We build floor-care robots for several appliance brands, which reopen our price every year. We need one platform for all of them: a robot vacuum cleaner with a mop, which maps rooms with a laser scanner.

1. Volume is 60,000 a year. Factory cost aim: 95 US dollars, without dock.
2. It sweeps, vacuums and damp-wipes hard floors in a single pass.
3. It passes under furniture with 115 mm of clearance and between chair legs 400 mm apart, and turns round there without backing out.
4. Dry mass is at most 3.5 kg.
5. It runs 4.1 hours on a 14.4 V lithium-ion battery at a mean draw of 18 W.
6. Suction is at least 3,000 Pa at a closed inlet. The exhaust is filtered to class H13.
7. It holds at least 300 ml of dust and 300 ml of water. The user empties and fills it at the sink, without tools and without carrying the robot there.
8. It travels at 0.25 m/s or more and crosses door sills of 15 mm.
9. It senses contact at the front and on both front flanks before pushing with 5 N, and doesn't drive down stairs.
10. It mates with our existing dock: two contacts 80 mm apart, 48 mm behind the robot's nose and 11 mm above the floor, giving 16.8 V at 1 A, and a 38 kHz infrared beacon ahead of the nose.
11. Plastics that enclose the battery and main electronics are rated UL 94 V-0.
12. The user changes brushes, filter, cloth and battery with no more than a screwdriver.
13. Each brand can have its own colours by changing outer pieces only.

## Design

**Turning between chair legs**

A D-shaped body gives a wide brush at the front, but at 350 mm wide its front corners sweep a radius of about 247 mm. It can't turn between legs 400 mm apart. A round body with its wheels near the diameter turns in its own circle. I take 350 mm over the rub strip, with the wheel axis 5 mm behind the centre.

The price is room corners. A corner lies 248 mm from the centre of a robot that touches both walls. Two side brushes, 101 mm forward and 101 mm out, reach 225 mm, so about 23 mm stays unswept.

**What goes where in 102.5 mm of height**

The scanner sits on the centre, close to the turning axis, so its view hardly shifts as the robot turns. A motor directly under the drum would hang 12.3 mm below the scanner base, whose underside is at 69 mm, and run into the air duct, whose lid is at 66.6 mm. The motor therefore stands beside the drum and drives it by a belt at about 5:1, or 350 rpm. An inductive coupler feeds the turning laser, so no cable twists.

For dust and water I compare a bin under a top lid plus a separate water tank with one combined tank at the rear. The top bin competes with the scanner for the middle and needs a second opening and latch. The combined tank takes the rear third, slides out backwards and goes to the sink alone. The dust room below the filter is about 23 cm² in side section by 152 mm wide, or 350 ml. The water room averages 80 cm² in plan by 47 mm deep, or 375 ml.

The 0.40 kg battery lies across the body 82 mm ahead of the centre. It largely balances 0.375 kg of water about 125 mm behind the centre.

**Air that leaves the tank behind**

A fan in the tank would have to go to the sink with it. I keep the fan in the body. Air passes from the roller through a 45° face into the tank, up through foam and an H13 filter, and forward to the fan. Exhaust goes over the tank to slots in the left side. The sloping joint opens as the tank moves back, so its rubber bellows doesn't scrape along a wall. A thin rubber flap covers the inlet inside the tank.

The impeller blades reach a radius of 25.3 mm. At 26,000 rpm their tips run at 69 m/s, and air density times speed squared is 5,700 Pa. The 3,000 Pa target needs 53% of that, which is reasonable for backward-curved blades but must be measured.

**Wheels that keep their grip**

Each 70 mm wheel swings on an arm pivoted 60 mm ahead of its axle and can drop 27.5 mm. The spring pulls with 2 + 0.226 × 41.5 = 11.4 N at 45 mm above the pivot, so it presses the tyre down with 11.4 × 45/60 = 8.5 N. The two springs carry 17 N of the robot's 30 N. A wheel with more than about 9 N on it, the arm's own weight included, rests on its upper stop, which sets the ride height.

The wheel motor gives 5.4 mN m at 5,300 rpm. Through 62.2:1, at 0.9 efficiency for each of four stages, that is 0.22 N m at 85 rpm, or 0.31 m/s. I allow 8 N of drag from cloth and brushes, which asks 0.14 N m per wheel.

A 15 mm sill is harder. The bumper's lower edge is at 20 mm, so the sill meets the sloping caster nose and belly first. A wheel carrying 10 N then needs 10 × 0.035 × sin 55° = 0.29 N m to roll over the edge, against a design peak of 0.4. If the motor is 57% efficient, its rated 3 W take 3/(12 × 0.57) = 0.44 A, and a limit there would hold the wheel to 0.22 N m, too little for the sill. The peak asks 0.4/(62.2 × 0.9⁴) = 9.8 mN m of the motor, so I limit each to about 0.44 × 9.8/5.4 = 0.8 A, to be trimmed on sample motors. Their heating at that current must be checked. At half the robot's weight it would need 0.44, or 0.49 with the water room full, so load sharing matters: the load on each wheel at the edge must be worked out before release, and above 14 N the motor must be stronger.

**One set of gears for five drives**

The cost aim rules out different gears for each job. Wheels, side brushes and main roller share one brass pinion and one acetal cluster gear of module 0.6. Twelve cluster gears per robot come from the same mould. The motors are brushed, except in the fan, where speed and life call for a brushless one.

Only the wheels' last stage differs. At 0.4 N m a common 3 mm tooth would carry 36 N and about 36/(3 × 0.6 × 0.35) = 57 MPa, too near acetal's yield. Module 0.8 and 4.5 mm width bring it to 29 MPa.

The side brushes turn at 137 rpm with about 46 mN m available against an allowance of 30. The roller turns at 1,200 rpm with 52 against 50, which is thin: its drag has to be measured before the motor is ordered, and a larger one taken if it exceeds 52. The scanner has about 8 against 3.

**Touching furniture gently**

The bumper covers the front half and moves back 3.5 mm, or 2 mm to either side. Switches at ±57° feel both the nose and the flanks. They trip after 0.9 mm of radial travel, which is 1.65 mm straight back. The two springs then push with 2 × 0.59 × (1.2 + 1.65) = 3.4 N. A switch at the late end of its ±0.5 mm trips at 2.57 mm, and 4.4 N.

Three downward sensors in the front rim look for stairs, and a switch reports each dropped wheel.

**Materials and moulds**

At 60,000 a year nearly every plastic piece is injection moulded, with draft and with screws and bosses mostly along the mould's opening. Chassis, top cover and most pieces that close their large openings are V-0 PC-ABS, and most other housings are ABS for price. The tank is smoked PC, so the water level shows, and its walls are ultrasonically welded to part water from dust, pump and latch. Gear lids for wheels and roller are glass-filled PA6, because the horns for the wheel springs and a trunnion of the roller unit are part of them.

The roller core is sawn from extruded ABS tube: its blades need a constant diameter over 134 mm, which a drafted moulding wouldn't give. Most flat seals are cut from foam sheet. The silver band is a separate painted piece on the bumper and on the rear, so the white walls need no masking, and brands can recolour panels without touching the chassis.

**Leads, assembly and service**

Motors, sensors, battery, laser, pump and filter are bought. Leads from the units end in keyed plugs on one main board over the battery. Two spring contacts feed the pump, so the tank pulls out without a plug. Silicone hose joins the pump to the tank and to a forked channel with four drip holes, all at equal distance.

Roller unit, wheel arms, side drives, fan and ducts go into the chassis from above, then the board. The top cover follows with its scanner, held by eight screws from below. The bumper slides on from the front, and its retainer takes ten screws.

The user pulls off a snapped guard to reach the roller. Each side brush has one screw and the battery hatch two. The filters pull out by a tab and the cloth peels off.

**Check against the brief**

1. Cost: not costed. Shared gears, brushed motors, ABS and the combined tank serve it, but a priced parts list must still show the 95 dollars.
2. Single pass: met in layout, with brushes, roller and cloth in that order. The cloth can't lift, so it also drags over rugs.
3. Size: met, 102.5 mm high under 115, and 350.3 mm across the rub strip. Turning about the wheel axis, the nose sweeps 2 × (175.3 + 5) = 361 mm of the 400.
4. Mass: met, 3.1 kg against 3.5.
5. Running time: to be tested. With cells of 2.9 Ah the pack's nominal energy gives 14.4 × 5.8/18 = 4.64 h, 13% in hand. Cells of 2.6 Ah cost less but would give 4.16 h, only 1.5% in hand, and the diode in the charging path keeps the pack just short of a full charge, which costs more than that. With the fan at its full 35 W it is under 2.4 h.
6. Suction and filtering: to be tested. The filter is H13, but the seals decide the result.
7. Water and emptying: met, about 375 ml. Dust: to be tested. The room holds about 350 ml, but only about 245 ml of it lies below the inlet. If it clogs before 300 ml, the dust room must widen.
8. Speed: met, 0.31 m/s at the motor's rating. Sill: to be tested at the 0.8 A limit, once the wheel loads are known.
9. Contact force: to be tested, up to 4.4 N plus the switch levers. If the levers add more than the 0.6 N left, the springs must be softer. Stairs: to be tested forwards, missed in reverse. Nothing looks down behind the robot, and mapped floor is no safeguard, as the level laser takes the air over a stair for floor. Two downward sensors behind the drive wheels must stop it in reverse, and the model doesn't have them. Their place beside the tank and the way of their leads, the left one out of the exhaust room without a leak, have to be worked out before the moulds are released, and the stop tested with the tank full, as the tail passes the edge before they do.
10. Dock: met, contacts at 80, 48 and 11 mm, with the receiver behind the front window.
11. V-0: missed at the rear. The air duct with its lid and the exhaust duct fill openings in the cover's bulkhead but are ABS, and must become V-0 PC-ABS. Battery hatch, wheel hoods and side panels complete the enclosure, and roller housing, scanner base and key close other large openings, so all of them are V-0 PC-ABS like chassis and cover; it costs more than ABS.
12. Service: met, with a screwdriver for side brushes and battery, and by hand for the rest.
13. Colours: met by panels, bumper, rim, top panel, key, turret cap and the top cover, which shows as a ring round its panel.

design.py (build123d, millimetres) builds the pieces and their assembly, and ends with product, the parts list, where each made piece names the folder of its shop programs. Its other words: bodies: what moves as one, the first standing still; joins: how the copies of a body hold; joints: a tree, each at 0 in the pose drawn; stops: copies that meet at the end of a range; couples: gears, screws, belts and cables; followers: pushed along until they touch; rolls: how it runs on the floor; springs: their two ends; cables: drawn only; order: each copy with the way it comes from, and how far; show: about six seconds of the product at work; along: threaded on before the wire is fixed; bends: pressed aside as the other moves; limbs: a latch, tab or flap that bends as part of its piece; yearly: how many are made in a year; spec: the ratings, loads, sizes and flows of such a product; drives: what moves each axis. Part 1 of 4:

FILE: design.py
"""Robot vacuum with mop and laser scanner. x is forward, y left, z up."""

import math

from build123d import *


# ---------------------------------------------------------------- sizes
DRAFT = 0.6
GRIP, PLAY, BAND = 0.03, 0.05, 2.8          # seats in plastic: interference under a knurl, play of a captive or glued part, straight length
SIDES, HANDS = (-1, 1), ("right", "left")
BIG, BIG_PILOT, BIG_CLEAR, BIG_BOSS = 2.9, 2.4, 3.3, 5.8        # thread-forming screws and their holes
SMALL, SMALL_PILOT, SMALL_CLEAR, SMALL_BOSS = 2.2, 1.85, 2.6, 4.8
WELD_WIDE, WELD_HIGH, WELD_FLANK = 0.5, 0.35, 32      # energy director, drawn as moulded: the weld melts it into the face that it meets

# body
BODY_R, SKIN = 173, 2.2
BELLY, FLOOR = 11, 13.6
CHASSIS_R, LEDGE_Z, SEAM_Z, SKIRT_R = 160, 34, 40, 164.3
SHELF_Z, SHELF_TOP, SHELF_R = 21.3, 23.4, 170
BAND_Z, RIM_Z = 67.5, 83.5
DECK_UNDER, DECK_TOP, PANEL_TOP, PANEL_R = 78, 80.5, 82.5, 154
SPLIT = 91.5                                # where the front wall ends, degrees from the nose
COVER_POSTS = [(131, 60), (131, -60), (39, -75), (25, 67), (18, 149), (18, -149)]
HORN_POSTS = [(-66, 140), (-66, -140)]
POST_TOP, COVER_GATE = 68, (-50, 0)
SIDE_FROM, SIDE_TO, SIDE_SCREWS, SIDE_SCREW_R, SIDE_SEAT = 92.2, 131.3, (99, 124), 164.3, 26
GROOVE_Z, GROOVE_PITCH, GROOVE_HIGH, GROOVE_LONG = 35.8, 5.8, 3.2, 99
KEY_X, KEY_LONG, KEY_WIDE, KEY_STEMS, KEY_BAR_Y = 104, 52, 15, (91, 117), 22
KEY_BOARD, KEY_BOARD_Z, KEY_BOARD_HOLES, KEY_PLUG = (72, 136, -13, 13), 71.3, [(76, -8.5), (132, 8.5)], (104, 9.3)

# bumper
BUMPER_END, BUMPER_Z, BUMPER_TRAVEL = 89.3, 25, 3.5
BUMPER_SCREWS, BUMPER_SCREW_R = [s * a for s in SIDES for a in (10, 27, 45, 64, 83)], 167.2
WINDOW_HALF, WINDOW_Z0, WINDOW_Z1 = 132.5, 34.6, 64
OVAL_X, OVAL_Z, OVAL_WIDE, OVAL_HIGH = 51, 50.5, 21, 29
GUIDE_X0, GUIDE_X1, BUMPER_SWAY = 6, 9, 2   # the guide lugs, and how far they let the bumper go to each side
BUMPER_STOPS = ((18, 165.3), (36, 165.3), (54, 167.7), (73, 166.5))      # angle and reach of the ribs behind it; those at 54 spare the switches
STRIP_KEYS = [0, *[s * a for s in SIDES for a in (22.5, 40, 59, 77, 85.3)]]
BUMPER_SPRING_Y, BUMPER_SPRING_Z, BUMPER_SPRING_X, BUMPER_SPRING_LONG = 14, 28.7, 159.8, 9.6
BUMPER_SPRING = (6, 0.45, BUMPER_SPRING_LONG)       # outside, wire, fitted length
RIM_SEAT_R, PEG, PEG_PITCH = 160.3, 1.85, 6.5
WALL_SENSOR_AT = 73.4
BUMP_SWITCH_AT, BUMP_SEAT_R, BUMP_PRESET = 57, 162.45, 4.5      # the bumper at rest holds each lever in by so many degrees, 0.9 short of tripping
SWITCH_HIGH, LEVER_ROOT, LEVER_TIP, LEVER_PRESSED = 5.8, (2.9, -5.3), (8.6, 5.9), 5.8      # D2F microswitch: its lever from the line of its holes; bought sorted to trip at 6.8 +- 0.5

# underside
PAD_X, PAD_Y, PAD_LONG, PAD_WIDE, PAD_THICK, PAD_TAB = 127, 40, 19, 20, 0.38, 5
CLIFFS, CLIFF_R, CLIFF_TOP, FAIRING_HALF = (-57, 0, 57), 154, 26.5, 16
HATCH, HATCH_EARS, HATCH_TONGUE = (57, 104, -70, 70), [(108, -25), (108, 25)], (32, 48)
BAY, BAY_TOP, BATTERY_FOAM = (62.2, 101.6, -67.8, 67.8), 52.6, (-15, 15, -50, 50)
SOCKET_Y, SOCKET_EAR = 62.5, 10.8
BOARD, BOARD_Z, BOARD_HOLES = (50, 124, -58, 58), 60.6, [(x, s * 42) for x in (66, 98) for s in SIDES]
PLUGS = {"battery": (83.8, 53), "speaker": (79.3, -53), "tank": (87.4, -53), "pump": (54.5, 39), "fan": (54.5, 27), "scanner": (54.5, -20), "roller": (54.5, -39),
         "left cliff": (119.5, 41), "front cliff": (119.5, 31), "keys": (119.5, 19.3), "dock": (119.5, -19), "beacon": (119.5, -29.5), "right cliff": (119.5, -41),
         **{f"{hand} {what}": (x, s * 53) for s, hand in zip(SIDES, HANDS) for what, x in (("wheel", 60.5), ("drop", 72), ("brush", 95.5), ("bump", 102.9), ("wall", 112.5))}}
SPEAKER_AT = (-43, -154.5)

# caster
CASTER_X, CASTER_POCKET, CASTER_ROOF, CASTER_TOWER, TRAIL, CASTER_D = 127.5, 42, 31, 38, 7, 22
STEM_D, STEM_HEAD, STEM_BORE, STEM_BEAD_Z = 4, (7, 1.6), 4.16, 45

# gears: the trains share pinion and cluster gears, and the wheels' last stage is coarser and wider; every case is packed with silicone grease before its lid goes on
MODULE, PINION, WHEEL, SHIFT, BACKLASH = 0.6, 13, 37, 0.25, 0.12
CENTRES = MODULE * (WHEEL + PINION) / 2
FACE, PLANE, FIRST_PLANE, CLUSTER_HIGH = 3, 3.5, 0.4, 6.9
LAST_MODULE, LAST_TEETH, LAST_SHIFTS, LAST_FACE, LAST_PIN_END = 0.8, (10, 27), (0.35, -0.1), 4.5, 2.2
AXLE_D, AXLE_TAIL, AXLE_COLLAR, AXLE_JOURNAL, BUSH = 6, (5, 12), (9, 2.1), 3.97, (6, 4, 3)      # tail and collar: diameter, length
CASE_WALL, CASE_R, ROOM_R, CASE_DEEP = 1.6, 13.9, 12.3, 14.8
SQUARE, SHAFT_ROUND, SHAFT_SQUARE, SHAFT_SHOULDER, PIN_END = 4.6, 13.5, 6, 6.5, 2.55
MOTOR_D, MOTOR_LONG, MOTOR_HOLES, SHAFT_D, SHAFT_FLAT, LEAD_IN = 24.4, 30.8, 8.5, 2, 0.8, 1.1

# wheels; points are (x, z)
WHEEL_D, WHEEL_WIDE, WHEEL_Y, RIM_D, TREADS = 70, 19.3, 100, 60.6, 20
AXLE, ARM_PIVOT, ARM_SLOPE, ARM_DROP = (-5, 35), (55, 23), 15, 26
ARM_Y, HORN, FINGER, ARM_PIN_Y = 121.9, (52, 68), (64, 68), 93.4
WELL, COLLAR_TOP, HOOD_ROOF = (-42.5, 68, 98.8, 140.7), 23, 73
HOOD_EARS, CLAMP_XS, CLAMP_Y = [(-30, 147), (38, 147), (8.3, 92.5)], (37.5, 69), 92.8
ARM_SPRING_Y, ANCHOR_X, REST_STOP = 132.5, -26, (-14, -5, 127.2, 128.9)

# side brushes
BRUSH_AT, BRUSH_REACH, BRUSH_ANGLES, DISH_R, DISH_Z = 101, 82, (-3, 35), 29, 17.5
SIDE_BOX_Z, SIDE_EARS, SIDE_LUGS = 44.9, [(-17, 8), (8, -17), (27, 27)], [(26, -11), (-11, 26)]

# main roller; points are (x, z)
ROLLER, ROLLER_R, ROLLER_HALF, CORE_D, CORE_WALL, BLADE_TWIST, BLADES = (-33, 19.5), 20.1, 67, 20, 2, 40, (45, 135, 225, 315)
FLOAT_PIVOT, FLOAT, ROLLER_SLOPE = (20, 23), 4, 17
HOUSING_Y0, HOUSING_Y1, HOUSING_Z, ROLLER_BOX_Y, ROLLER_BOX_DEEP = -78, 86.5, 5.4, -79.6, 7.8
BOX_MOUNTS = [(-17, 41.5), (-31, 45.5)]
GUARD, GUARD_Z, GUARD_TOP, MOUTH, WIRE_Y, HOOK_Y = (-66.5, -4.8, -91, 91), 3.5, 5.3, (-52, -15.5, -73, 72), 26, 48
WIRE_LEGS, WIRE_Z = (-55, -13.4), 2.7
PORT_HALF, PORT_LONG, PORT_MID, PORT_SEAT, TANK_SLOPE = 40, 12.6, -5.2, 23, 31

# fan and duct
FAN_AT, FAN_Z, FAN_EAR_R, FAN_EARS, FAN_BLADES, FAN_VANES = (26, 22), 24, 39, (55, 235), 7, 11
FAN_D, FAN_OUTLET_D, FAN_SEAT_THICK, FAN_LEAD_AT = 66, 59, 2.5, 30
FAN_REST, FAN_POST, GROMMET = FAN_Z - 1.7, 4.7, (10, 6.8, 1.7)       # the fan hangs in rubber grommets (flange, waist, flange's height) and squeezes its foam seat to 1.7
DUCT_Z, DUCT_TOP, DUCT_EAR_R, DUCT_EARS, DUCT_X, BULKHEAD_X, OUTLET_HALF = 53, 64.8, 22.5, (-50, 50), -45, -46.2, 27
PLENUM, PLENUM_WALL, CHIMNEY, EXHAUST_SCREW = (-3.9, 39.4, 82.5), 1.7, (18.5, 52, 56), (35, 78)      # rear, front and left of the room under the fan; front and right corners of the chimney
EXHAUST_Z, EXHAUST_MOUTH, PARTITION_X = BAND_Z, (-50, 38, 82.5), -3
EXHAUST_WALL = [(-44.5, 37), (-58, 37), (-104, 100), (-104, 125)]       # it leads the air over the tank to the left side panel

# scanner
CAP_D, CAP_Z, CAP_TOP, DRUM_D, TURRET_HOLE, CAP_POSTS, CAP_FOOT_R = 75, 92, 102.5, 66, 82, (0, 120, 240), 41.3
BASE_Z, BASE_TOP, BASE_EARS, BASE_EAR_R = 69, 70.8, (*CAP_POSTS, 275), 50
ROTOR_TOP, BELT_Z, BELT_R, PULLEY_R, SCAN_MOTOR_R, SCAN_MOTOR_AT, INDEX_R = 80.3, 75.5, 30, 5.4, 54, 300, 24.3
PULLEY_LONG, PULLEY_RIM, PULLEY_FLANGE = 3, 0.7, 0.8
DRUM_SCREWS, LENS_X, BEAM_Z = (0, 180, 270), 13, 87

# tank
TANK_R, TANK_Y, TANK_FRONT, TANK_CORNER, TANK_NOSE_Y, TANK_OUT = 172.8, 126.5, -48.5, -73, 104, 165
TANK_OVER = 0.8                             # it can be pushed so far past its place, so that the latch clicks in; its seals then push it back on the hook
TANK_Z, TANK_RIM, TANK_TOP, TANK_FOOT, TANK_WALL = 6, 55, 67, -79, 2
DUST_X, DUST_Y, PUMP_WALL_X, PUMP_AT = -133, 75.8, -104, (-88, 102)
SUMP, RISER, FEED, DRIPS = (-109, 119), (-98, 119), (-99, 84), (-90, -30, 30, 90)
CHANNEL_PITCH, CHANNEL_WIDE, HOSE, SPIGOT = 7, 2, (4, 2.5), 3.2      # silicone hose: outside, bore
LID_HINGE, LID_OPEN, HINGE_Y = (-45, 52.5), 100, 70
FILTER, FILTER_Z, PREFILTER, FOAM_BAND, FOAM_ROOM = (-124, -74, -60, 60), 49.6, 4, 3, 2.15      # the foam bands are squeezed from 3 to 2.15
FILTER_TAB = (-109, -89, 45, 47)            # by which both filters are pulled out
LATCH_X0, LATCH_X1, LATCH_HALF, LATCH_TRAVEL, LATCH_LOW = -168.2, -152, 14, 5.5, 33
LATCH_HOOK, LATCH_SPRING_X, LATCH_SEAT = (-161.5, -152.8), -164.3, 16
PLUG_AT, PLUG_ANGLE, PLUG_SUNK = (-106, -103), -35, 1.3
MAGNET_AT, TANK_SENSOR_Y = (-80, 61.3), -133.6
CONTACT_Y, CONTACT_PITCH, TANK_GATE = 90, 6.4, (-115, 0)
TAIL, TAIL_D, TAIL_Y = (-160.5, 6.5), 13, 8.85
MOP_THICK, MOP_NOTCH, MOP_FRONT, MOP_HALF, MOP_CORNER = 4, (-153.8, 19), -73.5, 140, 18


# ---------------------------------------------------------------- sketches
def polar(r, angle, at=(0, 0)):
    return at[0] + r * math.cos(math.radians(angle)), at[1] + r * math.sin(math.radians(angle))


def swung(point, pivot, angle):
    dx, dy = point[0] - pivot[0], point[1] - pivot[1]
    return polar(math.hypot(dx, dy), math.degrees(math.atan2(dy, dx)) + angle, pivot)


def on_circle(r, y):
    """The point of a circle about the origin that lies behind it at y."""
    return -math.sqrt(r * r - y * y), y


def both(spots):
    return [(x, s * y) for s in SIDES for x, y in spots]


def outline(*corners):
    """A face through corners (x, y) or rounded corners (x, y, radius); (x, y, "arc") is a point on an arc between its neighbours."""
    points, runs = [Vector(c[0], c[1]) for c in corners], []
    for k, c in enumerate(corners):
        before, here, after = points[k - 1], points[k], points[(k + 1) % len(points)]
        if len(c) == 2:
            runs.append([here])
        elif c[2] == "arc":
            runs.append([before, here, after])
        else:
            a, b = (before - here).normalized(), (after - here).normalized()
            half = math.radians(a.get_angle(b)) / 2
            runs.append([here + a * (c[2] / math.tan(half)), here + (a + b).normalized() * (c[2] / math.sin(half) - c[2]), here + b * (c[2] / math.tan(half))])
    edges = []
    for run, following in zip(runs, runs[1:] + runs[:1]):
        if len(run) == 3:
            edges.append(Edge.make_three_point_arc(*run))
        if (following[0] - run[-1]).length > 1e-5:
            edges.append(Edge.make_line(run[-1], following[0]))
    if sum(p.X * q.Y - q.X * p.Y for p, q in zip(points, points[1:] + points[:1])) < 0:
        return outline(*corners[::-1])
    return Face(Wire(edges))


def rect(x0, x1, y0, y1, r=0, grow=0):
    (x0, x1), (y0, y1) = sorted((x0, x1)), sorted((y0, y1))
    return outline(*[(x, y, r) if r else (x, y) for x, y in ((x0 - grow, y0 - grow), (x1 + grow, y0 - grow), (x1 + grow, y1 + grow), (x0 - grow, y1 + grow))])


def disc(d, at=(0, 0)):
    return Face(Wire(Edge.make_circle(d / 2, Plane(origin=at))))


def hull(*circles):
    """A band round circles (centre, radius), listed counter-clockwise."""
    ways = [math.degrees(math.atan2(b[1] - a[1], b[0] - a[0]) - math.acos((r - q) / math.dist(a, b))) for (a, r), (b, q) in zip(circles, circles[1:] + circles[:1])]
    corners = []
    for k, (centre, r) in enumerate(circles):
        start, turn = ways[k - 1], (ways[k] - ways[k - 1]) % 360
        corners += [polar(r, start, centre), (*polar(r, start + turn / 2, centre), "arc"), polar(r, start + turn, centre)]
    return outline(*corners)


def slot(long, wide, at=(0, 0), angle=0):
    return hull((polar((wide - long) / 2, angle, at), wide / 2), (polar((long - wide) / 2, angle, at), wide / 2))


def rib(a, b, thick):
    angle = math.degrees(math.atan2(b[1] - a[1], b[0] - a[0]))
    return outline(*[polar(thick / 2, angle + turn, end) for end, turn in ((a, -90), (b, -90), (b, 90), (a, 90))])


def spoke(r0, r1, angle, thick, at=(0, 0)):
    return rib(polar(r0, angle, at), polar(r1, angle, at), thick)


def square(grow=0, r=0.5):
    return rect(-SQUARE / 2, SQUARE / 2, -SQUARE / 2, SQUARE / 2, r, grow)


def shaft_hole():
    """The hole for a motor shaft with a flat."""
    r, flat = SHAFT_D / 2 + 0.015, SHAFT_FLAT + 0.02
    half = math.sqrt(r * r - flat * flat)
    return outline((flat, -half), (flat, half), (-r, 0, "arc"))


def gear(teeth, shift, backlash=BACKLASH, module=MODULE, stub=0, flare=0):
    """Involute teeth of 20 degrees, the first on +x; stub shortens their tips, and flare fills the corners at their roots."""
    pitch, alpha = module * teeth / 2, math.radians(20)
    base, tip, root = pitch * math.cos(alpha), pitch + module * (1 + shift) - stub, pitch - module * (1.25 - shift)

    def half(r):
        at = math.acos(min(base / r, 1))
        return math.degrees((module * (math.pi / 2 + 2 * shift * math.tan(alpha)) - backlash) / (2 * pitch) + math.tan(alpha) - alpha - math.tan(at) + at)

    mid = (max(base, root) + tip) / 2
    flank = [*([(root, half(root) + math.degrees(flare / root))] if flare else []), (root + flare, half(root)), (mid, half(mid), "arc"), (tip, half(tip))]
    return outline(*[(*polar(r, 360 * k / teeth + s * angle), *arc) for k in range(teeth) for s in SIDES for r, angle, *arc in flank[::-s]])


# ---------------------------------------------------------------- features
def prism(sketch, z0, z1, draft=DRAFT):
    """The sketch drawn from z0 to z1; with draft it narrows toward z1."""
    way = Vector(0, 0, abs(z1 - z0))
    solid = Solid.extrude_taper(sketch, way, draft) if draft else Solid.extrude(sketch, way)
    return (solid if z1 > z0 else solid.mirror(Plane.XY)).translate((0, 0, z0))


def cone(at, d, z0, z1, draft=DRAFT):
    plane, high = Plane(origin=(*at, z0), x_dir=(1, 0, 0), z_dir=(0, 0, z1 - z0)), abs(z1 - z0)
    return Solid.make_cone(d / 2, d / 2 - high * math.tan(math.radians(draft)), high, plane) if draft else Solid.make_cylinder(d / 2, high, plane)


def along_y(sketch, y0, y1, draft=0):
    """A sketch in (x, z) drawn from y0 to y1."""
    return prism(sketch, -y0, -y1, draft).rotate(Axis.X, 90)


def along_x(sketch, x0, x1, draft=0):
    """A sketch in (y, z) drawn from x0 to x1."""
    return prism(sketch, x0, x1, draft).rotate(Axis.X, 90).rotate(Axis.Z, 90)


def revolved(profile, start=0, end=360, at=(0, 0)):
    """A profile in (radius, z) turned about a vertical axis."""
    return Solid.revolve(outline(*profile).rotate(Axis.X, 90), end - start, Axis.Z).rotate(Axis.Z, start).translate((*at, 0))


def listed(things):
    return things if isinstance(things, list) else [things]


def cut(solids):
    add(listed(solids), mode=Mode.SUBTRACT)


def pad(sketches, z0, z1, draft=DRAFT):
    add([prism(s, z0, z1, draft) for s in listed(sketches)])


def pocket(sketches, z0, z1, draft=DRAFT):
    cut([prism(s, z0, z1, draft) for s in listed(sketches)])


def bosses(spots, d, z0, z1, draft=DRAFT):
    add([cone(at, d, z0, z1, draft) for at in listed(spots)])


def holes(spots, d, z0, z1, draft=0):
    cut([cone(at, d, z0, z1, draft) for at in listed(spots)])


def seats(spots, d, bottom, mouth):
    """Bores that fit over a straight band at the bottom and widen to the mouth, as a lead-in and as draft."""
    r, top = d / 2, bottom + math.copysign(BAND, mouth - bottom)
    cut([revolved([(0, bottom), (r, bottom), (r, top), (r + 0.1 + abs(mouth - top) / 90, mouth), (0, mouth)], at=at) for at in listed(spots)])


def turned(profile, start=0, end=360, at=(0, 0)):
    add(revolved(profile, start, end, at))


def director(line, z, way=1):
    """The ridge of an ultrasonic weld along a closed line, on a face at z that looks that way; line(grow) gives it moved outward."""
    tip = z + way * WELD_HIGH
    return prism(line(WELD_WIDE / 2), z, tip, WELD_FLANK) - prism(line(-WELD_WIDE / 2), z, tip, -WELD_FLANK)


def straight_director(a, b, z, way=1):
    return prism(rib(a, b, WELD_WIDE), z, z + way * WELD_HIGH, WELD_FLANK)


def round_director(r, z, way=1, start=0, end=360):
    tip = WELD_WIDE / 2 - WELD_HIGH * math.tan(math.radians(WELD_FLANK))
    return revolved([(r - WELD_WIDE / 2, z), (r + WELD_WIDE / 2, z), (r + tip, z + way * WELD_HIGH), (r - tip, z + way * WELD_HIGH)], start, end)


def around(solid, count, start=0):
    return [solid.rotate(Axis.Z, start + 360 * k / count) for k in range(count)]


def paired(solids):
    return [m for s in listed(solids) for m in (s, s.mirror(Plane.XZ))]


def other_hand(part):
    with BuildPart() as p:
        add(mirror(part, about=Plane.XZ, mode=Mode.PRIVATE))
    return p.part


# ---------------------------------------------------------------- places worked out from the sizes
ORIGIN = (0, 0)
ARM_TRAIN = [polar(k * CENTRES, ARM_SLOPE, AXLE) for k in (4, 3, 2, 1, 0)]      # motor first, output last
SIDE_TRAIN = [ORIGIN, (CENTRES, 0), (CENTRES, CENTRES), (0, CENTRES), ORIGIN]
IDLER_CENTRES = MODULE * (WHEEL - 2 * SHIFT)
ROLLER_TRAIN = [polar(r, ROLLER_SLOPE, ROLLER) for r in (2 * CENTRES + IDLER_CENTRES, CENTRES + IDLER_CENTRES, CENTRES, 0)]
ARM_SCREWS = [polar(15.7, 225, AXLE), polar(15.3, ARM_SLOPE + 90, ARM_TRAIN[3]), (44, 28)]
BOX_SCREWS = [polar(15.3, 140, ROLLER), polar(15.3, ROLLER_SLOPE + 90, ROLLER_TRAIN[1]), polar(15.3, ROLLER_SLOPE - 90, polar(8, ROLLER_SLOPE, ROLLER_TRAIN[1]))]
FINGER_DROPPED = swung(FINGER, ARM_PIVOT, ARM_DROP)
DROP_SWITCH = (FINGER_DROPPED[0] - 2 - LEVER_PRESSED, 116.5, FINGER_DROPPED[1])
DROP_PEG, DROP_SCREW = [(DROP_SWITCH[0], DROP_SWITCH[1] - s * PEG_PITCH / 2) for s in SIDES]
BAY_X = (BAY[0] + BAY[1]) / 2
SOCKET_SCREWS = [(BAY_X + s * SOCKET_EAR, SOCKET_Y) for s in SIDES]
SIDE_BOXES = [Pos(BRUSH_AT, s * BRUSH_AT, SIDE_BOX_Z) * Rot(0, 0, 225 + 45 * s) * Rot(180, 0, 0) for s in SIDES]
SIDE_BOX_FOOT = SIDE_BOX_Z - CASE_DEEP - CASE_WALL
SIDE_POSTS = [tuple((box * Pos(*ear)).position)[:2] for box in SIDE_BOXES for ear in SIDE_EARS]
FAN_POSTS = [polar(FAN_EAR_R, a, FAN_AT) for a in FAN_EARS]
GROMMET_TOP = FAN_Z + 1.6 + GROMMET[2]
SCAN_MOTOR = polar(SCAN_MOTOR_R, SCAN_MOTOR_AT)
CONTACTS = [(TANK_FRONT + 0.3, CONTACT_Y + s * CONTACT_PITCH / 2) for s in SIDES]
SIDE_MIDDLE = (SIDE_FROM + SIDE_TO) / 2
SIDE_SCREW_SPOTS = [polar(SIDE_SCREW_R, a) for a in SIDE_SCREWS]
RIM_SEATS = [(RIM_SEAT_R, 0), *[(r, s * a) for s in SIDES for r, a in ((RIM_SEAT_R, WALL_SENSOR_AT), (BUMP_SEAT_R, BUMP_SWITCH_AT))]]
CLAMP_SCREWS = [(x, CLAMP_Y) for x in CLAMP_XS]
TANK_SENSOR_PEGS, TANK_SENSOR_Z = [(MAGNET_AT[0] + s * PEG_PITCH / 2, TANK_SENSOR_Y) for s in SIDES], MAGNET_AT[1] - SWITCH_HIGH / 2
SLOPE = Pos(ROLLER[0], 0, ROLLER[1]) * Rot(0, -45, 0)           # x up the tank's sloping face, z from the roller toward it


def motor_screws(centre, angle):
    return [polar(MOTOR_HOLES, angle + s * 90, centre) for s in SIDES]


def plane_z(k):
    return FIRST_PLANE + k * PLANE


# ---------------------------------------------------------------- chassis
def belly_line():
    return [(0, BELLY), (146, BELLY, 14), (162.3, SHELF_Z)]


def hatch_outline(grow=0):
    x0, x1, _, y = HATCH
    (ex, ey), g = HATCH_EARS[1], grow
    half = [(x0 - g, y + g, 4), (x1 + g, y + g, 4), (x1 + g, ey + 6 + g, 1.5), (ex + 4.5 + g, ey + 5 + g, 3), (ex + 4.5 + g, ey - 4.5 - g, 3), (x1 + g, ey - 7 - g, 1.5)]
    return outline(*half, *[(x, -y, r) for x, y, r in half[::-1]])


def stem_finger():
    """The section of a finger whose bead snaps into the groove of the caster's stem, with a ramp each way."""
    r, z = STEM_BORE / 2 + 0.06, STEM_BEAD_Z
    return [(r, CASTER_TOWER - 0.5), (r + 1.2, CASTER_TOWER - 0.5), (r + 1, z + 1.5), (r, z + 1.5), (1.64, z + 1), (1.64, z + 0.8), (r - 0.08, z)]


def spring_peg(x, way, y):
    """A cross that the end coil of a bumper spring grips, on a face at x that looks that way"""
    r = BUMPER_SPRING[0] / 2 - BUMPER_SPRING[1]
    peg = revolved([(0, -0.4), (r, -0.4), (r, 0.9), (r - 0.8, 2.6), (0, 2.6)]) & prism(rect(-0.65, 0.65, -4, 4), -1, 3, 0).fuse(prism(rect(-4, 4, -0.65, 0.65), -1, 3, 0))
    return Pos(x, y, BUMPER_SPRING_Z) * Rot(0, 90 * way, 0) * peg


def plenum_outline(inset=0):
    """The room under the fan, from which its air rises into the exhaust duct"""
    (x, y), r, (x0, x1, y1) = FAN_AT, FAN_D / 2 - 0.6 - inset, (PLENUM[0] + inset, PLENUM[1] - inset, PLENUM[2] - inset)
    return outline((x0, y - math.sqrt(r * r - (x0 - x) ** 2)), (x + r, y, "arc"), (x1, y + math.sqrt(r * r - (x1 - x) ** 2)), (x1, y1), (x0, y1))


def make_chassis():
    x0, x1, y0, y1 = WELL
    inner = [(0, 9), (CHASSIS_R - 0.3, 9)]
    floor = [(CHASSIS_R - 2.1, 21.1, 1), (145.4, FLOOR, 12), (0, FLOOR)]
    brushes, caster = both([(BRUSH_AT, BRUSH_AT)]), (CASTER_X, 0)
    rim_pegs = [swung((r, s * PEG_PITCH / 2), ORIGIN, a) for r, a in RIM_SEATS for s in SIDES]
    with BuildPart() as p:
        # bowl: a wall with a ledge behind the bumper, a shelf under the side panels
        turned([*inner, (CHASSIS_R, LEDGE_Z), (SKIRT_R - 0.1, LEDGE_Z), (SKIRT_R, SEAM_Z), (SKIRT_R - 1.9, SEAM_Z), (SKIRT_R - 2, LEDGE_Z + 2), (CHASSIS_R - 1.9, LEDGE_Z + 2), *floor], -SPLIT, SPLIT)
        turned([(0, 9), (SHELF_R, 9), (SHELF_R, SHELF_TOP), (161.5, SHELF_TOP), *floor[1:]], SPLIT, 360 - SPLIT)
        cut(paired(along_y(outline((-20, 24), (-4.1, SHELF_TOP + 0.02), (-3.7, SEAM_Z + 1), (-20, SEAM_Z + 1)), 155, 168)))
        pocket(rect(-200, -53, -200, 200), 5, 30, 0)
        # horns beside the tank, with the walls that guide it
        tip = on_circle(SHELF_R, TANK_Y + 0.8)
        add(paired([prism(outline((-52, 91.5), (-52, on_circle(SHELF_R, 52)[0] * -1), (*polar(SHELF_R, 120), "arc"), tip, (-69, tip[1]), (-69, 91.5)), SHELF_Z, SHELF_TOP, 0),
                    prism(rect(-54, -51.9, 91.5, 156), 9, SHELF_TOP - 0.2),
                    prism(outline((-110, tip[1]), (TANK_CORNER + 0.7, tip[1]), (TANK_FRONT + 1, TANK_NOSE_Y + 0.6), (TANK_FRONT + 2.6, TANK_NOSE_Y + 2.4), (TANK_CORNER + 1.6, tip[1] + 2.3), (-110, tip[1] + 2.3)), SHELF_Z + 0.5, TANK_RIM - 0.2),
                    prism(rib((-53, TANK_NOSE_Y + 6.9), (TANK_FRONT + 1.6, TANK_NOSE_Y + 1.3), 2.7), 9, SHELF_Z + 1)]))
        # dishes over the side brushes, battery bay, caster tower, wheel collars
        room = cone(ORIGIN, 2 * CHASSIS_R - 2, 0, 30, 0)
        add([revolved([(0, 9), (DISH_R + 2.4, 9), (DISH_R + 2.4, BELLY + 0.5), (DISH_R - 4, DISH_Z + SKIN, 6), (0, DISH_Z + SKIN)], at=at) & room for at in brushes])
        pad(rect(*BAY, 4, grow=2.1), BELLY + 1, BAY_TOP + 2)
        pad([rect(HATCH[0] - 2, HATCH[1] + 1.5, HATCH[2] - 2, HATCH[3] + 2, 6), *[disc(15, at) for at in HATCH_EARS]], BELLY + 1, BELLY + 4)
        bosses(caster, CASTER_POCKET + 4, BELLY + 1, CASTER_ROOF + 2)
        bosses(caster, 8.4, CASTER_ROOF, CASTER_TOWER)
        pad([rect(ARM_PIVOT[0] - 4, ARM_PIVOT[0] + 4, s * (y1 + 1), s * (ARM_PIN_Y + 51.8)) for s in SIDES], 9, COLLAR_TOP)
        pad([rect(x0, x1, s * y0, s * y1, 4, grow=1.95) for s in SIDES], 9, COLLAR_TOP)
        pocket([rect(x0, x1, s * y0, s * y1, 2.2) for s in SIDES], COLLAR_TOP + 1, FLOOR)
        add(paired(prism(rect(ARM_PIVOT[0] - 4.5, x1 + 1, y1 - 14, y1 + 1), 9, COLLAR_TOP, 0) & revolved([(143, 9), (CHASSIS_R - 2, 9), (CHASSIS_R - 2, 20.9), (143, 12.4)], 55, 80)))
        pad([slot(23.4, 9.8, polar(CLIFF_R, a), a + 90) for a in CLIFFS], 9, CLIFF_TOP)
        # posts and bosses
        bosses(COVER_POSTS, 10.8, 9, POST_TOP)
        bosses(HORN_POSTS, 10.8, SHELF_Z + 1, POST_TOP)
        bosses(both(SIDE_SCREW_SPOTS), 9.6, SHELF_Z + 1, SIDE_SEAT)
        bosses(SIDE_POSTS, BIG_BOSS + 0.3, 9, SIDE_BOX_FOOT)
        bosses(FAN_POSTS, BIG_BOSS + 1, BELLY + 1, FAN_REST)
        bosses(FAN_POSTS, FAN_POST, FAN_REST - 1, GROMMET_TOP)
        bosses(EXHAUST_SCREW, SMALL_BOSS, BELLY + 1, FAN_Z)
        bosses(TANK_SENSOR_PEGS, 4.4, SHELF_Z + 1, TANK_SENSOR_Z)
        bosses(TANK_SENSOR_PEGS, PEG, TANK_SENSOR_Z - 1, TANK_SENSOR_Z + 3, 0)
        pad(rib(*TANK_SENSOR_PEGS, 1.9), SHELF_Z + 1, TANK_SENSOR_Z - 2)
        bosses(both(HOOD_EARS + CLAMP_SCREWS), SMALL_BOSS + 0.4, 9, COLLAR_TOP)
        bosses(HATCH_EARS, 13, BELLY + 3, BELLY + 6.4)
        bosses(HATCH_EARS, BIG_BOSS + 0.2, BELLY + 5, BELLY + 15)
        bosses(BOARD_HOLES + SOCKET_SCREWS, SMALL_BOSS + 0.2, BAY_TOP + 1, BOARD_Z)
        bosses(rim_pegs, 3.3, LEDGE_Z + 1, SEAM_Z)
        bosses(rim_pegs, PEG, SEAM_Z - 1, SEAM_Z + 3, 0)
        add(cone(SPEAKER_AT, 18.2, 9, SHELF_TOP + 2.5) - cone(SPEAKER_AT, 13.6, 30, 8))
        # ribs: spring anchors, pin cradles, board rest, floor stiffeners; walls round the fan's outlet and ahead of the vents
        pad([rect(x0 - 1, ANCHOR_X + 0.6, s * (ARM_SPRING_Y - 1.6), s * (ARM_SPRING_Y + 1.6)) for s in SIDES], 9, COLLAR_TOP - 0.3)
        pad([rect(x0 + 1, ANCHOR_X + 0.48, s * (ARM_SPRING_Y - 1.45), s * (ARM_SPRING_Y + 1.45)) for s in SIDES], COLLAR_TOP - 1, HOOD_ROOF - 1.5)
        pad([rect(*CLAMP_XS, s * (CLAMP_Y - 1.2), s * (CLAMP_Y + 1.2)) for s in SIDES], BELLY + 1, COLLAR_TOP)
        add(prism(plenum_outline(), BELLY + 1, FAN_REST) - prism(plenum_outline(PLENUM_WALL - 0.1), FAN_REST + 1, BELLY) - prism(spoke(25, 40, FAN_LEAD_AT, 3.4, FAN_AT), FAN_Z, FAN_REST - 2.4))
        pad(rect(PARTITION_X - 1, PARTITION_X + 1, y1 + 2.1, CHASSIS_R - 0.8), 9, SEAM_Z)
        pad(rect(TANK_FRONT + 1.2, x0 - 2.1, TANK_NOSE_Y + 1.2, TANK_NOSE_Y + 3.4), BELLY + 1, TANK_RIM - 0.2)
        pad(rect(TANK_FRONT + 2, x0 - 0.8, TANK_NOSE_Y + 1.3, TANK_NOSE_Y + 3.3), BELLY + 1, COLLAR_TOP - 0.1)
        pad(rect(118, 124, -1.1, 1.1), CASTER_ROOF + 1, BOARD_Z)
        pad([rect(-2, HATCH[0] - 1, y - 0.7, y + 0.7) for y in (-62, -27)] + [rect(PLENUM[0], PLENUM[0] + PLENUM_WALL, -76, 10)], BELLY + 1, FLOOR + 4)
        pad([rect(BAY[1] + 1, 157.5, -0.7, 0.7).rotate(Axis.Z, s * 31) for s in SIDES], 9, FLOOR + 7)
        add(paired(prism(rect(-1.4, 25.6, 153.3, 170), 9, 24.4) & cone(ORIGIN, 2 * CHASSIS_R - 1, 0, 30, 0)))
        # the belly's face, with a flat fairing that leads a sill past the front cliff sensor; then the ribs that guide, stop and hold down the bumper
        fairing = along_y(outline((130, 30), (130, BELLY), *[(x + 1.2, *rest) for x, *rest in belly_line()[1:]], (163.5, 30)), -30, 30) & prism(rect(120, 170, -FAIRING_HALF, FAIRING_HALF), SHELF_Z, 5, 3)
        cut(revolved([(0, 0), (180, 0), (180, SHELF_Z), *belly_line()[::-1]]) - fairing)
        pad([rect(x, x + 1.7, s * (CHASSIS_R - 1), s * (CHASSIS_R + 3 * BUMPER_SWAY)) for s in SIDES for x in (GUIDE_X0 - BUMPER_TRAVEL - 1.7, GUIDE_X1)], LEDGE_Z + 1, BUMPER_Z + 0.3)
        pad([spoke(CHASSIS_R - 1, r, s * a, 1.6) for s in SIDES for a, r in BUMPER_STOPS], LEDGE_Z + 1, BUMPER_Z + 0.3)
        pad([rect(CHASSIS_R - 1.6, BUMPER_SPRING_X + 0.05, s * (BUMPER_SPRING_Y - 4), s * (BUMPER_SPRING_Y + 4)) for s in SIDES], LEDGE_Z + 1, BUMPER_Z + 0.3)
        pocket([rect(BUMPER_SPRING_X - 0.15, 170, s * (BUMPER_SPRING_Y - 3), s * (BUMPER_SPRING_Y + 3)) for s in SIDES], SEAM_Z + 1, BUMPER_SPRING_Z)
        add([spring_peg(BUMPER_SPRING_X, 1, s * BUMPER_SPRING_Y) for s in SIDES])
        # openings and recesses from below
        cut([revolved([(0, 5), (DISH_R, 5), (DISH_R, BELLY - 0.2), (DISH_R - 5, DISH_Z, 4), (0, DISH_Z)], at=at) for at in brushes])
        holes(brushes, 11, 5, 25)
        pocket(hatch_outline(0.3), BELLY - 1, BELLY + 2, 0)
        pocket(rect(*BAY, 2), BELLY + 1, BAY_TOP)
        pocket([rect(HATCH[0] - 2.6, HATCH[0] + 2.9, s * (HATCH_TONGUE[0] - 0.5), s * (HATCH_TONGUE[1] + 0.5)) for s in SIDES], BELLY + 2, BELLY + 5, 0)
        pocket([rect(HATCH[0] - 0.3, HATCH[0] + 3.7, s * (HATCH_TONGUE[0] - 0.5), s * (HATCH_TONGUE[1] + 0.5)) for s in SIDES], BELLY + 1, BELLY + 5, 0)
        pocket(rect(BAY_X - 7.4, BAY_X + 7.4, SOCKET_Y - 4.2, SOCKET_Y + 4.2, 0.6), BAY_TOP - 1, BAY_TOP + 3, 0)
        holes(caster, CASTER_POCKET, BELLY - 1, CASTER_ROOF, DRAFT)
        holes(caster, STEM_BORE, CASTER_ROOF - 1, CASTER_TOWER + 1, -DRAFT / 2)
        add([revolved(stem_finger(), a - 35, a + 35, caster) for a in (90, 270)])
        pocket(rect(-60, GUARD[1] + 0.8, -91.5, 91.5), 5, SHELF_TOP + 1, 0)
        pocket([outline((x0 + 0.2, s * (y0 + 0.2)), (35, s * (y0 + 0.2)), (35, s * 119.9), (49, s * 119.9), (49, s * (y1 - 0.2)), (-22, s * (y1 - 0.2)), (-22, s * 120.6), (x0 + 0.2, s * 120.6)) for s in SIDES], 5, 18, 0)
        pocket([slot(20.2, 6.6, polar(CLIFF_R, a), a + 90) for a in CLIFFS], CLIFF_TOP - 3, CLIFF_TOP + 1, 0)
        pocket([slot(20.8, 7.2, polar(CLIFF_R, a), a + 90) for a in CLIFFS], 10, CLIFF_TOP - 3)
        cut([along_y(outline((CLIFF_R - 3, 15.2), (CLIFF_R - 3, 10), (CLIFF_R - 6.6, 10)), -6.8, 6.8).rotate(Axis.Z, a) for a in CLIFFS])
        pocket([rect(0.4, 23.8, s * 155.2, s * 162) for s in SIDES], 10, 22.6)
        pocket([outline((-45, s * 125.5), (-45, s * 132), (-50.5, s * 127.5)) for s in SIDES], BELLY - 1, BELLY + 1.2, 0)
        cut(paired(prism(rect(-51, -44.5, 133.5, 148.5), 5, 25, 0) & revolved([(0, 0), (180, 0), (180, SHELF_Z), *[(r, z + 0.5, *rest) for r, z, *rest in belly_line()[::-1]]])))
        pocket([rect(PAD_X - 13, PAD_X + 13, s * (PAD_Y - 13.5), s * (PAD_Y + 13.5), 2) for s in SIDES] + [rect(1, 47, -49, 49, 4)], BELLY - 1, BELLY + 0.4, 0)
        bosses((24, 0), 7, BELLY + 0.5, BELLY, 20)
        pocket([rect(PAD_X - 2.7, PAD_X + 2.7, y - 0.55, y + 0.55) for s in SIDES for y in (s * (PAD_Y + k * (PAD_WIDE / 2 + 0.4)) for k in SIDES)], BELLY, FLOOR + 1, 0)
        holes(COVER_POSTS, 7.6, 9, POST_TOP - 2, DRAFT)
        holes(HORN_POSTS, 7.6, SHELF_Z - 1, POST_TOP - 2, DRAFT)
        holes(both(SIDE_SCREW_SPOTS), 6.2, SHELF_Z - 1, SIDE_SEAT - 2)
        holes(COVER_POSTS + HORN_POSTS + both(SIDE_SCREW_SPOTS), BIG_CLEAR, 15, POST_TOP + 1)
        holes(HATCH_EARS, 9, BELLY + 1, BELLY + 4.4)
        holes(HATCH_EARS, BIG_PILOT, BELLY, BELLY + 13.3, DRAFT)
        # pilots, half bores and seats from above
        holes(SIDE_POSTS, BIG_PILOT, SIDE_BOX_FOOT + 1, DISH_Z + SKIN, DRAFT)
        holes(FAN_POSTS, SMALL_PILOT, GROMMET_TOP + 0.5, GROMMET_TOP - 7.5, DRAFT)
        holes(EXHAUST_SCREW, SMALL_PILOT, FAN_Z + 0.5, FAN_Z - 7, DRAFT)
        holes(both(HOOD_EARS + CLAMP_SCREWS), SMALL_PILOT, COLLAR_TOP + 1, COLLAR_TOP - 6.2, DRAFT)
        holes(BOARD_HOLES + SOCKET_SCREWS, SMALL_PILOT, BOARD_Z + 1, BAY_TOP + 2, DRAFT)
        holes(SPEAKER_AT, 15.2, SHELF_TOP + 3, SHELF_TOP)
        holes([polar(3.6, a, SPEAKER_AT) for a in range(0, 360, 60)], 1.8, BELLY, SHELF_TOP + 1)
        cut(paired([along_y(disc(4.1, ARM_PIVOT), ARM_PIN_Y - 0.2, ARM_PIN_Y + 50.2), along_y(disc(5.3, FLOAT_PIVOT), 95, 100),
                    along_y(outline((ANCHOR_X - 2.5, 80), (ANCHOR_X - 2.6, HORN[1] - 0.5), (ANCHOR_X - 4.2, HORN[1] - 0.5), (ANCHOR_X - 4.3, 80)), 128, 137)]))
    return p.part


def make_battery_hatch():
    x0 = HATCH[0]
    with BuildPart() as p:
        pad(hatch_outline(), BELLY, BELLY + 2, 0)
        add(paired(along_y(outline((x0, BELLY + 1), (x0 + 1.5, BELLY + 1), (x0 + 1.5, BELLY + 3.5), (x0 - 1.8, BELLY + 3.5), (x0 - 1.8, BELLY + 2.2), (x0, BELLY + 2.2)), *HATCH_TONGUE)))     # tongues
        pad([rect(66, 98, y - 0.6, y + 0.6) for y in (-50, -17, 17, 50)], BELLY + 1, BELLY + 2.6, 0)
        bosses(HATCH_EARS, 8.4, BELLY + 1, BELLY + 4.4, 3)
        holes(HATCH_EARS, 6, BELLY - 1, BELLY + 2.6)
        holes(HATCH_EARS, BIG_CLEAR, BELLY - 1, BELLY + 5)
    return p.part


def make_battery_foam():
    with BuildPart() as p:
        pad(rect(*BATTERY_FOAM, 3), 0, 3, 0)
    return p.part


def pad_section(folded):
    """The section of the charging pad across its tabs; the tabs stand straight, or lie folded over the floor."""
    t, r, y, over = PAD_THICK, PAD_THICK, PAD_WIDE / 2 + PAD_THICK, FLOOR - BELLY - 0.4 + PAD_THICK
    tip = [(y + t, over, r), (y + 3.5, over), (y + 3.5, over + t), (y, over + t, r + t)]
    high = over + t / 2 + 3.5 - t / 2 - (2 - math.pi / 2) * (r + t / 2)
    if folded:
        tip = [(y + t, over + t, r + t), (y - 3.5 + t, over + t), (y - 3.5 + t, over), (y, over, r)]
    else:
        tip = [(y + t, high), (y, high)]
    half = [(y + t, 0, r + t), *tip, (y, t, r)]
    return outline(*half, *[(-c[0], *c[1:]) for c in half[::-1]])


def make_charging_pad(folded=True):
    with BuildPart() as p:
        pad(rect(-PAD_LONG / 2, PAD_LONG / 2, -PAD_WIDE / 2, PAD_WIDE / 2, 1.5), 0, PAD_THICK, 0)
        add(along_x(pad_section(folded), -PAD_TAB / 2, PAD_TAB / 2))
    return p.part


# ---------------------------------------------------------------- top
def rib_end(y):
    """Where a rib over the tank ends: at the bulkhead, or at the wall of the exhaust."""
    (x0, y0), (x1, y1) = EXHAUST_WALL[1:3]
    return x0 + (x1 - x0) * (y - y0) / (y1 - y0) if y > y0 else BULKHEAD_X + 1


def duct_prop(y, top, reach):
    """It stands ahead of the flange of the air duct and takes the push of the tank on the outlet seal"""
    x, low, over = DUCT_X + 1.95, DUCT_Z + 2, DUCT_TOP + 2.6
    side = outline((x - 1.7, top), (x - 1.6, over), (x, over), (x + 0.15, low + 2), (x + 1, low), (x + 2.8, low), (x + reach, top))
    return along_y(side, y - 2, y + 2) & prism(rect(x - 2, x + 10, y - 0.9, y + 0.9), top, low)

def make_top_cover():
    fan_y, wall = FAN_AT[1], 2
    deck = [(TURRET_HOLE / 2, DECK_TOP), (SKIRT_R - 1.3, DECK_TOP), (SKIRT_R - 0.4, DECK_TOP - 1.5)]
    under = [(SKIRT_R - 2.4, DECK_UNDER, 1), (TURRET_HOLE / 2, DECK_UNDER)]
    base_ears = [polar(BASE_EAR_R, a) for a in BASE_EARS]
    key_pegs = [(x, KEY_BAR_Y + 3) for x in KEY_STEMS]
    with BuildPart() as p:
        turned([*deck, (SKIRT_R + 0.05, SEAM_Z + 0.2), (SKIRT_R - wall + 0.05, SEAM_Z + 0.2), *under])
        # the skirt is short over the tank, and notched for sensors and switches, which it keeps on their pegs
        pocket(rect(-200, -20, -200, 200), SEAM_Z, BAND_Z + 0.4)
        for angles, wide, top in (((-WALL_SENSOR_AT, WALL_SENSOR_AT), 17, 66), ((-BUMP_SWITCH_AT, BUMP_SWITCH_AT), 17, SEAM_Z + SWITCH_HIGH + 0.2), ((0,), 16, SEAM_Z + 12.2)):
            pocket([spoke(155, 170, a, wide) for a in angles], SEAM_Z - 1, top)
        pad([spoke(RIM_SEAT_R - 3.8, RIM_SEAT_R - 0.2, s * WALL_SENSOR_AT, 1.5) for s in SIDES], DECK_UNDER + 1, SEAM_Z + 24.2)
        # bulkhead ahead of the tank, ribs over it, props over the wheels' stops, stop of the roller unit
        add(paired(prism(rect(*REST_STOP), DECK_UNDER + 1, HOOD_ROOF + 2.1)))
        pad(rect(BULKHEAD_X - 0.15, BULKHEAD_X + 1.95, -TANK_NOSE_Y + 1, TANK_NOSE_Y - 1), DECK_UNDER + 1, DUCT_Z)
        pocket(rect(-50, -40, fan_y - 36, fan_y + 36), 49, TANK_TOP + 0.3)
        pocket([rect(-50, -40, s * (HINGE_Y - 8), s * (HINGE_Y + 8)) for s in SIDES], 49, 61)
        pocket([rect(-50, -40, y - 2.15, y + 2.15) for _, y in CONTACTS], 49, 61)
        pad([rect(on_circle(SKIRT_R - 1.4, y)[0], rib_end(y), y - 0.65, y + 0.65) for y in [s * y for s in SIDES for y in (22, 48, 74, 98)]], DECK_UNDER + 1, BAND_Z + 0.1)
        pad([rect(TANK_FRONT + TANK_OVER - 0.25, BULKHEAD_X + 1, s * 99 - 1, s * 99 + 1) for s in SIDES], DECK_UNDER + 1, TANK_RIM - 1)
        add(duct_prop(fan_y - OUTLET_HALF - 5.5, DECK_UNDER + 1, 3.9))
        stop = swung((ROLLER[0] + 2, ROLLER[1] + 23.5), FLOAT_PIVOT, -FLOAT)
        pad(rect(stop[0] - 1.1, stop[0] + 1.1, -62, -50), DECK_UNDER + 1, stop[1] + 0.05)
        pad(rect(stop[0] - 4.5, stop[0] + 4.5, -57, -55.2), DECK_UNDER + 1, stop[1] + 3)
        pad([spoke(46, SKIRT_R - 1.4, s * a, 1.3) for s in SIDES for a in (21, 42, 77)], DECK_UNDER + 1, DECK_UNDER - 2.5)
        # exhaust: a rim round the duct, which the deck roofs, and walls from its mouth over the tank and round the left wheel to the vents
        add(prism(exhaust_outline(-1.1), DECK_UNDER + 1, DECK_UNDER - 2.5) & prism(rect(BULKHEAD_X, 50, 0, 120), 70, 80, 0))
        pocket(exhaust_outline(0.05), DUCT_Z - 1, DECK_UNDER)
        pad([rib(a, b, 1.4) for a, b in zip(EXHAUST_WALL, EXHAUST_WALL[1:])], DECK_UNDER + 1, BAND_Z + 0.1)
        pad(rect(BULKHEAD_X - 0.1, WELL[0] - 1.7, TANK_NOSE_Y - 3, TANK_NOSE_Y + 3.4), DECK_UNDER + 1, TANK_RIM + 0.1)
        pad([rect(WELL[0] - 2.2, WELL[0] - 0.6, TANK_NOSE_Y - 2, WELL[3]), rect(WELL[0] - 2, PARTITION_X + 0.7, WELL[3] - 1.5, WELL[3]), rect(PARTITION_X - 0.7, PARTITION_X + 0.7, WELL[3] - 1, WELL[3] + 3)], DECK_UNDER + 1, HOOD_ROOF + 2.1)
        pad(rect(PARTITION_X - 1.1, PARTITION_X + 1.1, WELL[3] + 1.7, SKIRT_R - 1.2), DECK_UNDER + 1, SEAM_Z + 0.2)
        bosses(COVER_POSTS + HORN_POSTS, BIG_BOSS + 0.3, DECK_UNDER + 1, POST_TOP)
        bosses(base_ears, BIG_BOSS + 0.2, DECK_UNDER + 1, BASE_TOP)
        bosses(KEY_BOARD_HOLES, SMALL_BOSS, DECK_UNDER + 1, KEY_BOARD_Z + 1.6)
        bosses(key_pegs, 1.85, DECK_UNDER + 1, DECK_UNDER - 4, 0)
        holes(COVER_POSTS + HORN_POSTS, BIG_PILOT, POST_TOP - 1, DECK_UNDER, DRAFT)
        holes(base_ears, BIG_PILOT, BASE_TOP - 1, DECK_UNDER + 1.2, DRAFT)
        holes(KEY_BOARD_HOLES, SMALL_PILOT, KEY_BOARD_Z, DECK_UNDER + 0.7, DRAFT)
        pocket(slot(KEY_LONG + 1.6, KEY_WIDE + 1.6, (KEY_X, 0)), DECK_UNDER - 1, DECK_TOP + 1, 0)
    return p.part


def make_top_panel():
    with BuildPart() as p:
        turned([(TURRET_HOLE / 2, DECK_TOP), (PANEL_R, DECK_TOP), (PANEL_R - 0.1, DECK_TOP + 1), (PANEL_R - 1.8, PANEL_TOP), (TURRET_HOLE / 2 + 0.6, PANEL_TOP), (TURRET_HOLE / 2, PANEL_TOP - 0.6)])
        pocket(slot(KEY_LONG + 1.2, KEY_WIDE + 1.2, (KEY_X, 0)), DECK_TOP - 1, PANEL_TOP + 1, 0)
        holes(COVER_GATE, 11, DECK_TOP - 0.5, DECK_TOP + 0.5, 60)        # room for the mark of the cover's gate
    return p.part


def make_key():
    low, stems, sockets = DECK_UNDER - 1.6, [(x, 0) for x in KEY_STEMS], [(x, KEY_BAR_Y + 3) for x in KEY_STEMS]
    with BuildPart() as p:
        pad(slot(KEY_LONG, KEY_WIDE, (KEY_X, 0)), low, PANEL_TOP + 0.3)
        fillet(p.edges().group_by(Axis.Z)[-1], 0.8)
        pocket(slot(KEY_LONG - 2.8, KEY_WIDE - 2.8, (KEY_X, 0)), low - 1, PANEL_TOP - 1.2)
        bosses(stems, 2.6, PANEL_TOP - 1, KEY_BOARD_Z + 3.45)
        pad([rect(x - 2, x + 2, KEY_WIDE / 2 - 1, KEY_BAR_Y + 1) for x in KEY_STEMS], low, low + 1, 0)      # spring arms
        pad(rect(KEY_STEMS[0] - 4, KEY_STEMS[1] + 4, KEY_BAR_Y, KEY_BAR_Y + 6, 1), low, DECK_UNDER, 0)
        bosses(sockets, 4.6, low + 0.5, DECK_UNDER - 4)
        holes(sockets, 2, low - 4, DECK_TOP)
    return p.part


def band_profile(under):
    """The silver band's section; under is the height of its top flange's underside."""
    return [(BODY_R + 0.4, BAND_Z), (BODY_R - 1.4, 78, 10), (BODY_R - 4.2, RIM_Z, 2.5), (164.4, RIM_Z, 2), (161.7, under + 0.8), (161.7, under),
            (167.4, under, 1), (169.7, 77.3), (171.65, 70.2), (171.75, BAND_Z)]


def slanted_end(back=0):
    """What lies ahead of the slanted face with which rim and side panel end at the bumper; back moves that face to the rear."""
    (x0, y0), (x1, y1) = polar(BODY_R, SIDE_FROM), polar(SKIRT_R, SIDE_FROM - 1.2)
    return outline((x0 - 0.6 * (x1 - x0) - back, y0 - 0.6 * (y1 - y0)), (x1 + 0.4 * (x1 - x0) - back, y1 + 0.4 * (y1 - y0)), (20, 160), (20, 180))


def make_rear_rim():
    start = SIDE_FROM - 2
    ring = revolved([(SKIRT_R + 0.2, BAND_Z + 2.9), (171.8, BAND_Z + 2.9), (170.5, 78), (168, 82), (SKIRT_R - 0.4, 82), (SKIRT_R - 0.3, DECK_TOP - 1.5)], start, 360 - start)
    with BuildPart() as p:
        turned(band_profile(DECK_TOP), start, 360 - start)
        # end walls, and ribs that centre it on the cover
        add([ring & solid for solid in [*paired(prism(slanted_end(1.9), RIM_Z, BAND_Z)), *[prism(spoke(155, 180, a, 1.5), RIM_Z, BAND_Z) for a in range(120, 241, 30)]]])
        # ribs that keep the tank's latch down until it has passed the cover's skirt, and ridges for its spot welds
        add([revolved([(SKIRT_R + 0.2, BAND_Z + 0.2), (171.9, BAND_Z + 0.2), (171.8, BAND_Z + 3.2), (170.5, 78), (168, 82), (SKIRT_R - 0.4, 82), (SKIRT_R - 0.3, DECK_TOP - 1.5)], 170, 190)
             & prism(rect(-180, -155, y - 0.75, y + 0.75), RIM_Z, BAND_Z) for y in (-8, -3.5, 3.5, 8)])
        add([round_director(162.4, DECK_TOP, -1, a - 3, a + 3) for a in range(100, 261, 20)])
        cut(paired(prism(slanted_end(), RIM_Z + 1, BAND_Z - 1)))
    return p.part


def wall_profile(z0, lip=True):
    """The white wall's section, with the lip that enters the band."""
    low = BODY_R - 0.6
    return [(low, z0), (BODY_R, BAND_Z), (171.65, BAND_Z), (171.6, BAND_Z + 2.5), (BODY_R - SKIN - 0.15, BAND_Z + 2.5), (low - SKIN - 0.1, z0)]


def side_grooves(vented):
    """The five grooves of a panel that faces +x, and the exhaust slots in their floors."""
    under_skin = revolved([(0, 20), (BODY_R - 1.6, 20), (BODY_R - 1, BAND_Z), (0, BAND_Z)], -30, 30)
    levels = [GROOVE_Z + k * GROOVE_PITCH for k in range(5)]
    vents = [along_x(slot(29, 1.8, (y, z)), 163, 180) for z in levels for y in (-32, 0, 32)]
    return [along_x(slot(GROOVE_LONG, GROOVE_HIGH, (0, z)), 160, 200) - under_skin for z in levels] + (vents if vented else [])


def side_panel(vented):
    with BuildPart() as p:
        turned(wall_profile(SHELF_Z), SIDE_FROM - 2, SIDE_TO)
        add(revolved([(SKIRT_R + 0.3, SHELF_TOP + 0.2), (BODY_R - 1.5, SHELF_TOP + 0.2), (BODY_R - 1, BAND_Z), (SKIRT_R + 0.8, BAND_Z)], 88, 96) & prism(slanted_end(2.8), SHELF_Z, BAND_Z + 1))
        pocket([slanted_end(0.3), spoke(160, 180, SIDE_TO, 1.2), rect(-130, -100, 110, TANK_Y + 3.5)], BAND_Z + 4, SHELF_Z - 1)
        bosses(SIDE_SCREW_SPOTS, BIG_BOSS + 0.2, SIDE_SEAT, SIDE_SEAT + 8.5)
        pad([spoke(SIDE_SCREW_R + 2, BODY_R - 1.5, a, 2) for a in SIDE_SCREWS], SIDE_SEAT, SIDE_SEAT + 8)
        holes(SIDE_SCREW_SPOTS, BIG_PILOT, SIDE_SEAT - 1, SIDE_SEAT + 10, DRAFT)
        cut([tool.rotate(Axis.Z, SIDE_MIDDLE) for tool in side_grooves(vented)])
    return p.part


def make_left_side_panel():
    return side_panel(True)


def make_right_side_panel():
    return other_hand(side_panel(False))


# ---------------------------------------------------------------- bumper
def window_tool():
    return along_x(rect(-WINDOW_HALF, WINDOW_HALF, WINDOW_Z0, WINDOW_Z1, 3), 100, 200)


def oval_tool():
    return along_y(slot(OVAL_HIGH + 1.6, OVAL_WIDE + 1.6, (OVAL_X, OVAL_Z), 90), 190, 155, 2)


def make_bumper_shell():
    spots = [polar(BUMPER_SCREW_R, a) for a in BUMPER_SCREWS]
    seat = BUMPER_SPRING_X + BUMPER_SPRING_LONG
    with BuildPart() as p:
        turned(wall_profile(BUMPER_Z), -BUMPER_END - 0.1, BUMPER_END + 0.1)
        pocket([spoke(160, 180, s * (BUMPER_END + 0.1), 1.2) for s in SIDES], BAND_Z + 4, BUMPER_Z - 1)
        bosses(spots, SMALL_BOSS, BUMPER_Z, BUMPER_Z + 6.5)
        pad([spoke(BUMPER_SCREW_R + 1, BODY_R - 2, a, 3) for a in BUMPER_SCREWS], BUMPER_Z, BUMPER_Z + 6.5)
        pad([rect(seat - 0.04, seat + 1.6, s * (BUMPER_SPRING_Y - 3.5), s * (BUMPER_SPRING_Y + 3.5)) for s in SIDES], BUMPER_Z, BUMPER_Z + 7)
        add([spring_peg(seat, -1, s * BUMPER_SPRING_Y) for s in SIDES])
        pocket([spoke(165, 180, a, 4.2) for a in STRIP_KEYS], BUMPER_Z - 1, BUMPER_Z + 4.1)      # for the keys of the rub strip
        add([round_director(172.2, BAND_Z, 1, a - 3, a + 3) for a in range(-80, 81, 20)])
        holes(spots, SMALL_PILOT, BUMPER_Z - 1, BUMPER_Z + 8, DRAFT)
        cut([window_tool(), *paired(oval_tool())])
    return p.part


def make_bumper_crown():
    with BuildPart() as p:
        turned(band_profile(DECK_TOP + 0.4), -BUMPER_END, BUMPER_END)
    return p.part


def make_front_window():
    (outer0, z0), (outer1, z1), *_, (inner1, z2), (inner0, _) = wall_profile(BUMPER_Z)

    def pane(grow):
        y, low, high = WINDOW_HALF + grow, WINDOW_Z0 - grow, WINDOW_Z1 + grow
        return along_x(outline((0.3 - y, low, 3 + grow), (y - 0.3, low, 3 + grow), (y, high, 3 + grow), (-y, high, 3 + grow)), 100, 200)

    with BuildPart() as p:
        add(revolved([(outer0, z0), (outer1, z1), (inner1 - 0.5, z2), (inner0 - 0.5, z0)], -60, 60) & pane(-0.1))
        add(revolved([(inner0, z0), (inner1, z2), (inner1 - 1.1, z2), (inner0 - 1.1, z0)], -60, 60) & pane(1.5))      # flange
    return p.part
